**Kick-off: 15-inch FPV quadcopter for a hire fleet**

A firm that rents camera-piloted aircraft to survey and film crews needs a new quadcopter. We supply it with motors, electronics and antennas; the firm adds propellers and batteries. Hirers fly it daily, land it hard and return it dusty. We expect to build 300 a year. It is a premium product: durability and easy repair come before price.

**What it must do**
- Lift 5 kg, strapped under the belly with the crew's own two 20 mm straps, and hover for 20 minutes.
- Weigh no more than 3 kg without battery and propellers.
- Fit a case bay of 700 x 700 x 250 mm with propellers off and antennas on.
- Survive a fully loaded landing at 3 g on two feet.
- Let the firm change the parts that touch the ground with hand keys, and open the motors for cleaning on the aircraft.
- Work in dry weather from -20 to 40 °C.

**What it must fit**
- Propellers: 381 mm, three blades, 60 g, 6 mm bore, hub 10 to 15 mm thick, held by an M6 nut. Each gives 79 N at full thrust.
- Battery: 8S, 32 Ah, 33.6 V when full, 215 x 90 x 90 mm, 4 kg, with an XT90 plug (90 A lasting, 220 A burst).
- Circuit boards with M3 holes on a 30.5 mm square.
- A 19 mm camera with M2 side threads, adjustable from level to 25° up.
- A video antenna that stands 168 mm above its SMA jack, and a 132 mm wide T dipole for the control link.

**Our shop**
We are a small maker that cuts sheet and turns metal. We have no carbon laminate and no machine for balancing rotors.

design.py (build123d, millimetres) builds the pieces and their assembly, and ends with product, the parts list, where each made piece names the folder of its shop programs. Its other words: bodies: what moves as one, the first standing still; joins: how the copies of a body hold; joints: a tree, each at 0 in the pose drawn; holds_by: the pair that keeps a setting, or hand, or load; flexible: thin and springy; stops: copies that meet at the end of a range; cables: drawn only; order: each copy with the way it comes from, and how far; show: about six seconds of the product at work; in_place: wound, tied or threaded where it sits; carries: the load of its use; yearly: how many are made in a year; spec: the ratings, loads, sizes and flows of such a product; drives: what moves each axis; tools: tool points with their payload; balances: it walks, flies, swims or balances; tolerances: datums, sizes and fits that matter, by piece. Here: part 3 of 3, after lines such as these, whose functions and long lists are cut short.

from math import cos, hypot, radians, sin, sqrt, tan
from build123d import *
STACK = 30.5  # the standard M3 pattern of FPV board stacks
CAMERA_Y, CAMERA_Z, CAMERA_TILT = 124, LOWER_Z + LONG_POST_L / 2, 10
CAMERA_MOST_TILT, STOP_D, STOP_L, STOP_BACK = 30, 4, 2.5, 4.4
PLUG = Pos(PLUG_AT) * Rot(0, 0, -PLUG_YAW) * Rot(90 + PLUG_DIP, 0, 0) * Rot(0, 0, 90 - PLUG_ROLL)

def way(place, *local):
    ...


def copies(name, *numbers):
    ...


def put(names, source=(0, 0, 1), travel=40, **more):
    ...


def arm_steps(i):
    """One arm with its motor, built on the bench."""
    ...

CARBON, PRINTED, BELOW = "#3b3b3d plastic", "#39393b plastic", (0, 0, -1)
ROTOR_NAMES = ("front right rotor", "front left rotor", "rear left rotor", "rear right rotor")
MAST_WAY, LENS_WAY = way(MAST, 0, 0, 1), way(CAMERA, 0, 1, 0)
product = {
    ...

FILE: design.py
    "order": [
        put("Lower plate-1"), put(copies("Press nut", *range(1, 9)), BELOW, 10), put(copies("Press nut", 13, 14, 15, 16), travel=10), put("Belly plate-1", BELOW),
        put(copies("Short standoff", 9, 10, 11, 12)), put(copies("Long screw", 1, 2, 3, 4), BELOW),
        put(copies("Long standoff", 1, 2, 3, 4)), put(copies("Short screw", 17, 18), BELOW),
        put("Dipole holder-1", BELOW), put(copies("Long screw", 9, 10), BELOW), put("Dipole-1", (0, -1, 0)),
        put(copies("Stack screw", 1, 2, 3, 4), BELOW), put(["Speed controller-1", "Controller heat sink-1"]), put(copies("Capacitor", 1, 2)),
        *[step for i in range(4) for step in (*arm_steps(i), put(f"@arm {i + 1}", travel=90))],
        put(["Mounting tape-1", "Insulating pad-1"]), put("Regulator board-1"), put("Receiver-1"),
        put(["Video transmitter-1", "Transmitter heat sink-1"]), put(copies("Small screw", 3, 4, 5, 6), BELOW),
        {"group": "flight controller", "steps": [put("Flight controller-1"), put(copies("Grommet", 1, 2, 3, 4), BELOW, 10)]},
        put("@flight controller"), put(copies("Lock nut", 13, 14, 15, 16)),
        put("Top plate-1"), put(copies("Cone washer", *range(1, 9))), put(copies("Root bolt", *range(1, 9))),
        {"group": "camera", "steps": [put("Camera-1"), put("Lens cap-1", LENS_WAY, 15), put("Right cheek-1", (1, 0, 0)), put("Left cheek-1", (-1, 0, 0)),
                                      put("Spring washer-1", (1, 0, 0)), put("Spring washer-2", (-1, 0, 0)), put("Small screw-1", (1, 0, 0)), put("Small screw-2", (-1, 0, 0))]},
        put("@camera"), put("Nose plate-1"), put([*copies("Short screw", 19, 20), *copies("Long screw", 5, 6)]),
        put("Tail plate-1"), put(copies("Long screw", 7, 8)),
        {"group": "antenna mount", "steps": [put("Antenna holder-1"), put("SMA jack-1", [-v for v in MAST_WAY], 50), put("SMA nut-1", MAST_WAY, 15)]},
        put("@antenna mount"), put(copies("Long screw", 11, 12)), put(["Pigtail plug-1", "Pigtail sleeve-1"], (0, -1, 0), 50),  # the jack's lead slides into the tail's open slot
        put(["Antenna coupling-1", "Video antenna-1"], MAST_WAY, 15),
        put(["Battery plug-1", "Plug pin-1", "Plug pin-2"], way(PLUG, 0, 0, 1)), {"put": ["Cable tie-1"], "in_place": "tied"},
        put([*copies("Short pad", 1, 2, 3, 4), *copies("Long pad", 1, 2), "Tail pad-1"]), put(copies("Belly pad", 1, 2), BELOW),
        {"put": ["Front strap-1", "Front buckle-1"], "in_place": "threaded"}, {"put": ["Rear strap-1", "Rear buckle-1"], "in_place": "threaded"},
    ],
    "show": [
        {"move": {"camera tilt": CAMERA_MOST_TILT - CAMERA_TILT}, "seconds": 1},
        {"move": {name: 360 * (-1) ** i for i, name in enumerate(ROTOR_NAMES)}, "seconds": 1.5},
        {"move": {name: 2160 * (-1) ** i for i, name in enumerate(ROTOR_NAMES)}, "seconds": 2.5, "steady": True},
        {"move": {"camera tilt": -CAMERA_TILT}, "seconds": 1},
    ],
    "spec": {
        "grams": 2700,
        "volts": 33.6,
        "mates": [*[[f"Shaft-{n}", "M6"] for n in range(1, 5)], ["Flight controller-1", f"holes {STACK}"]],
        "loads": [{"on": f"Shaft-{n}", "newtons": 79, "way": [0, 0, 1]} for n in (1, 4)],  # full thrust, on a front and a rear arm
    },
}
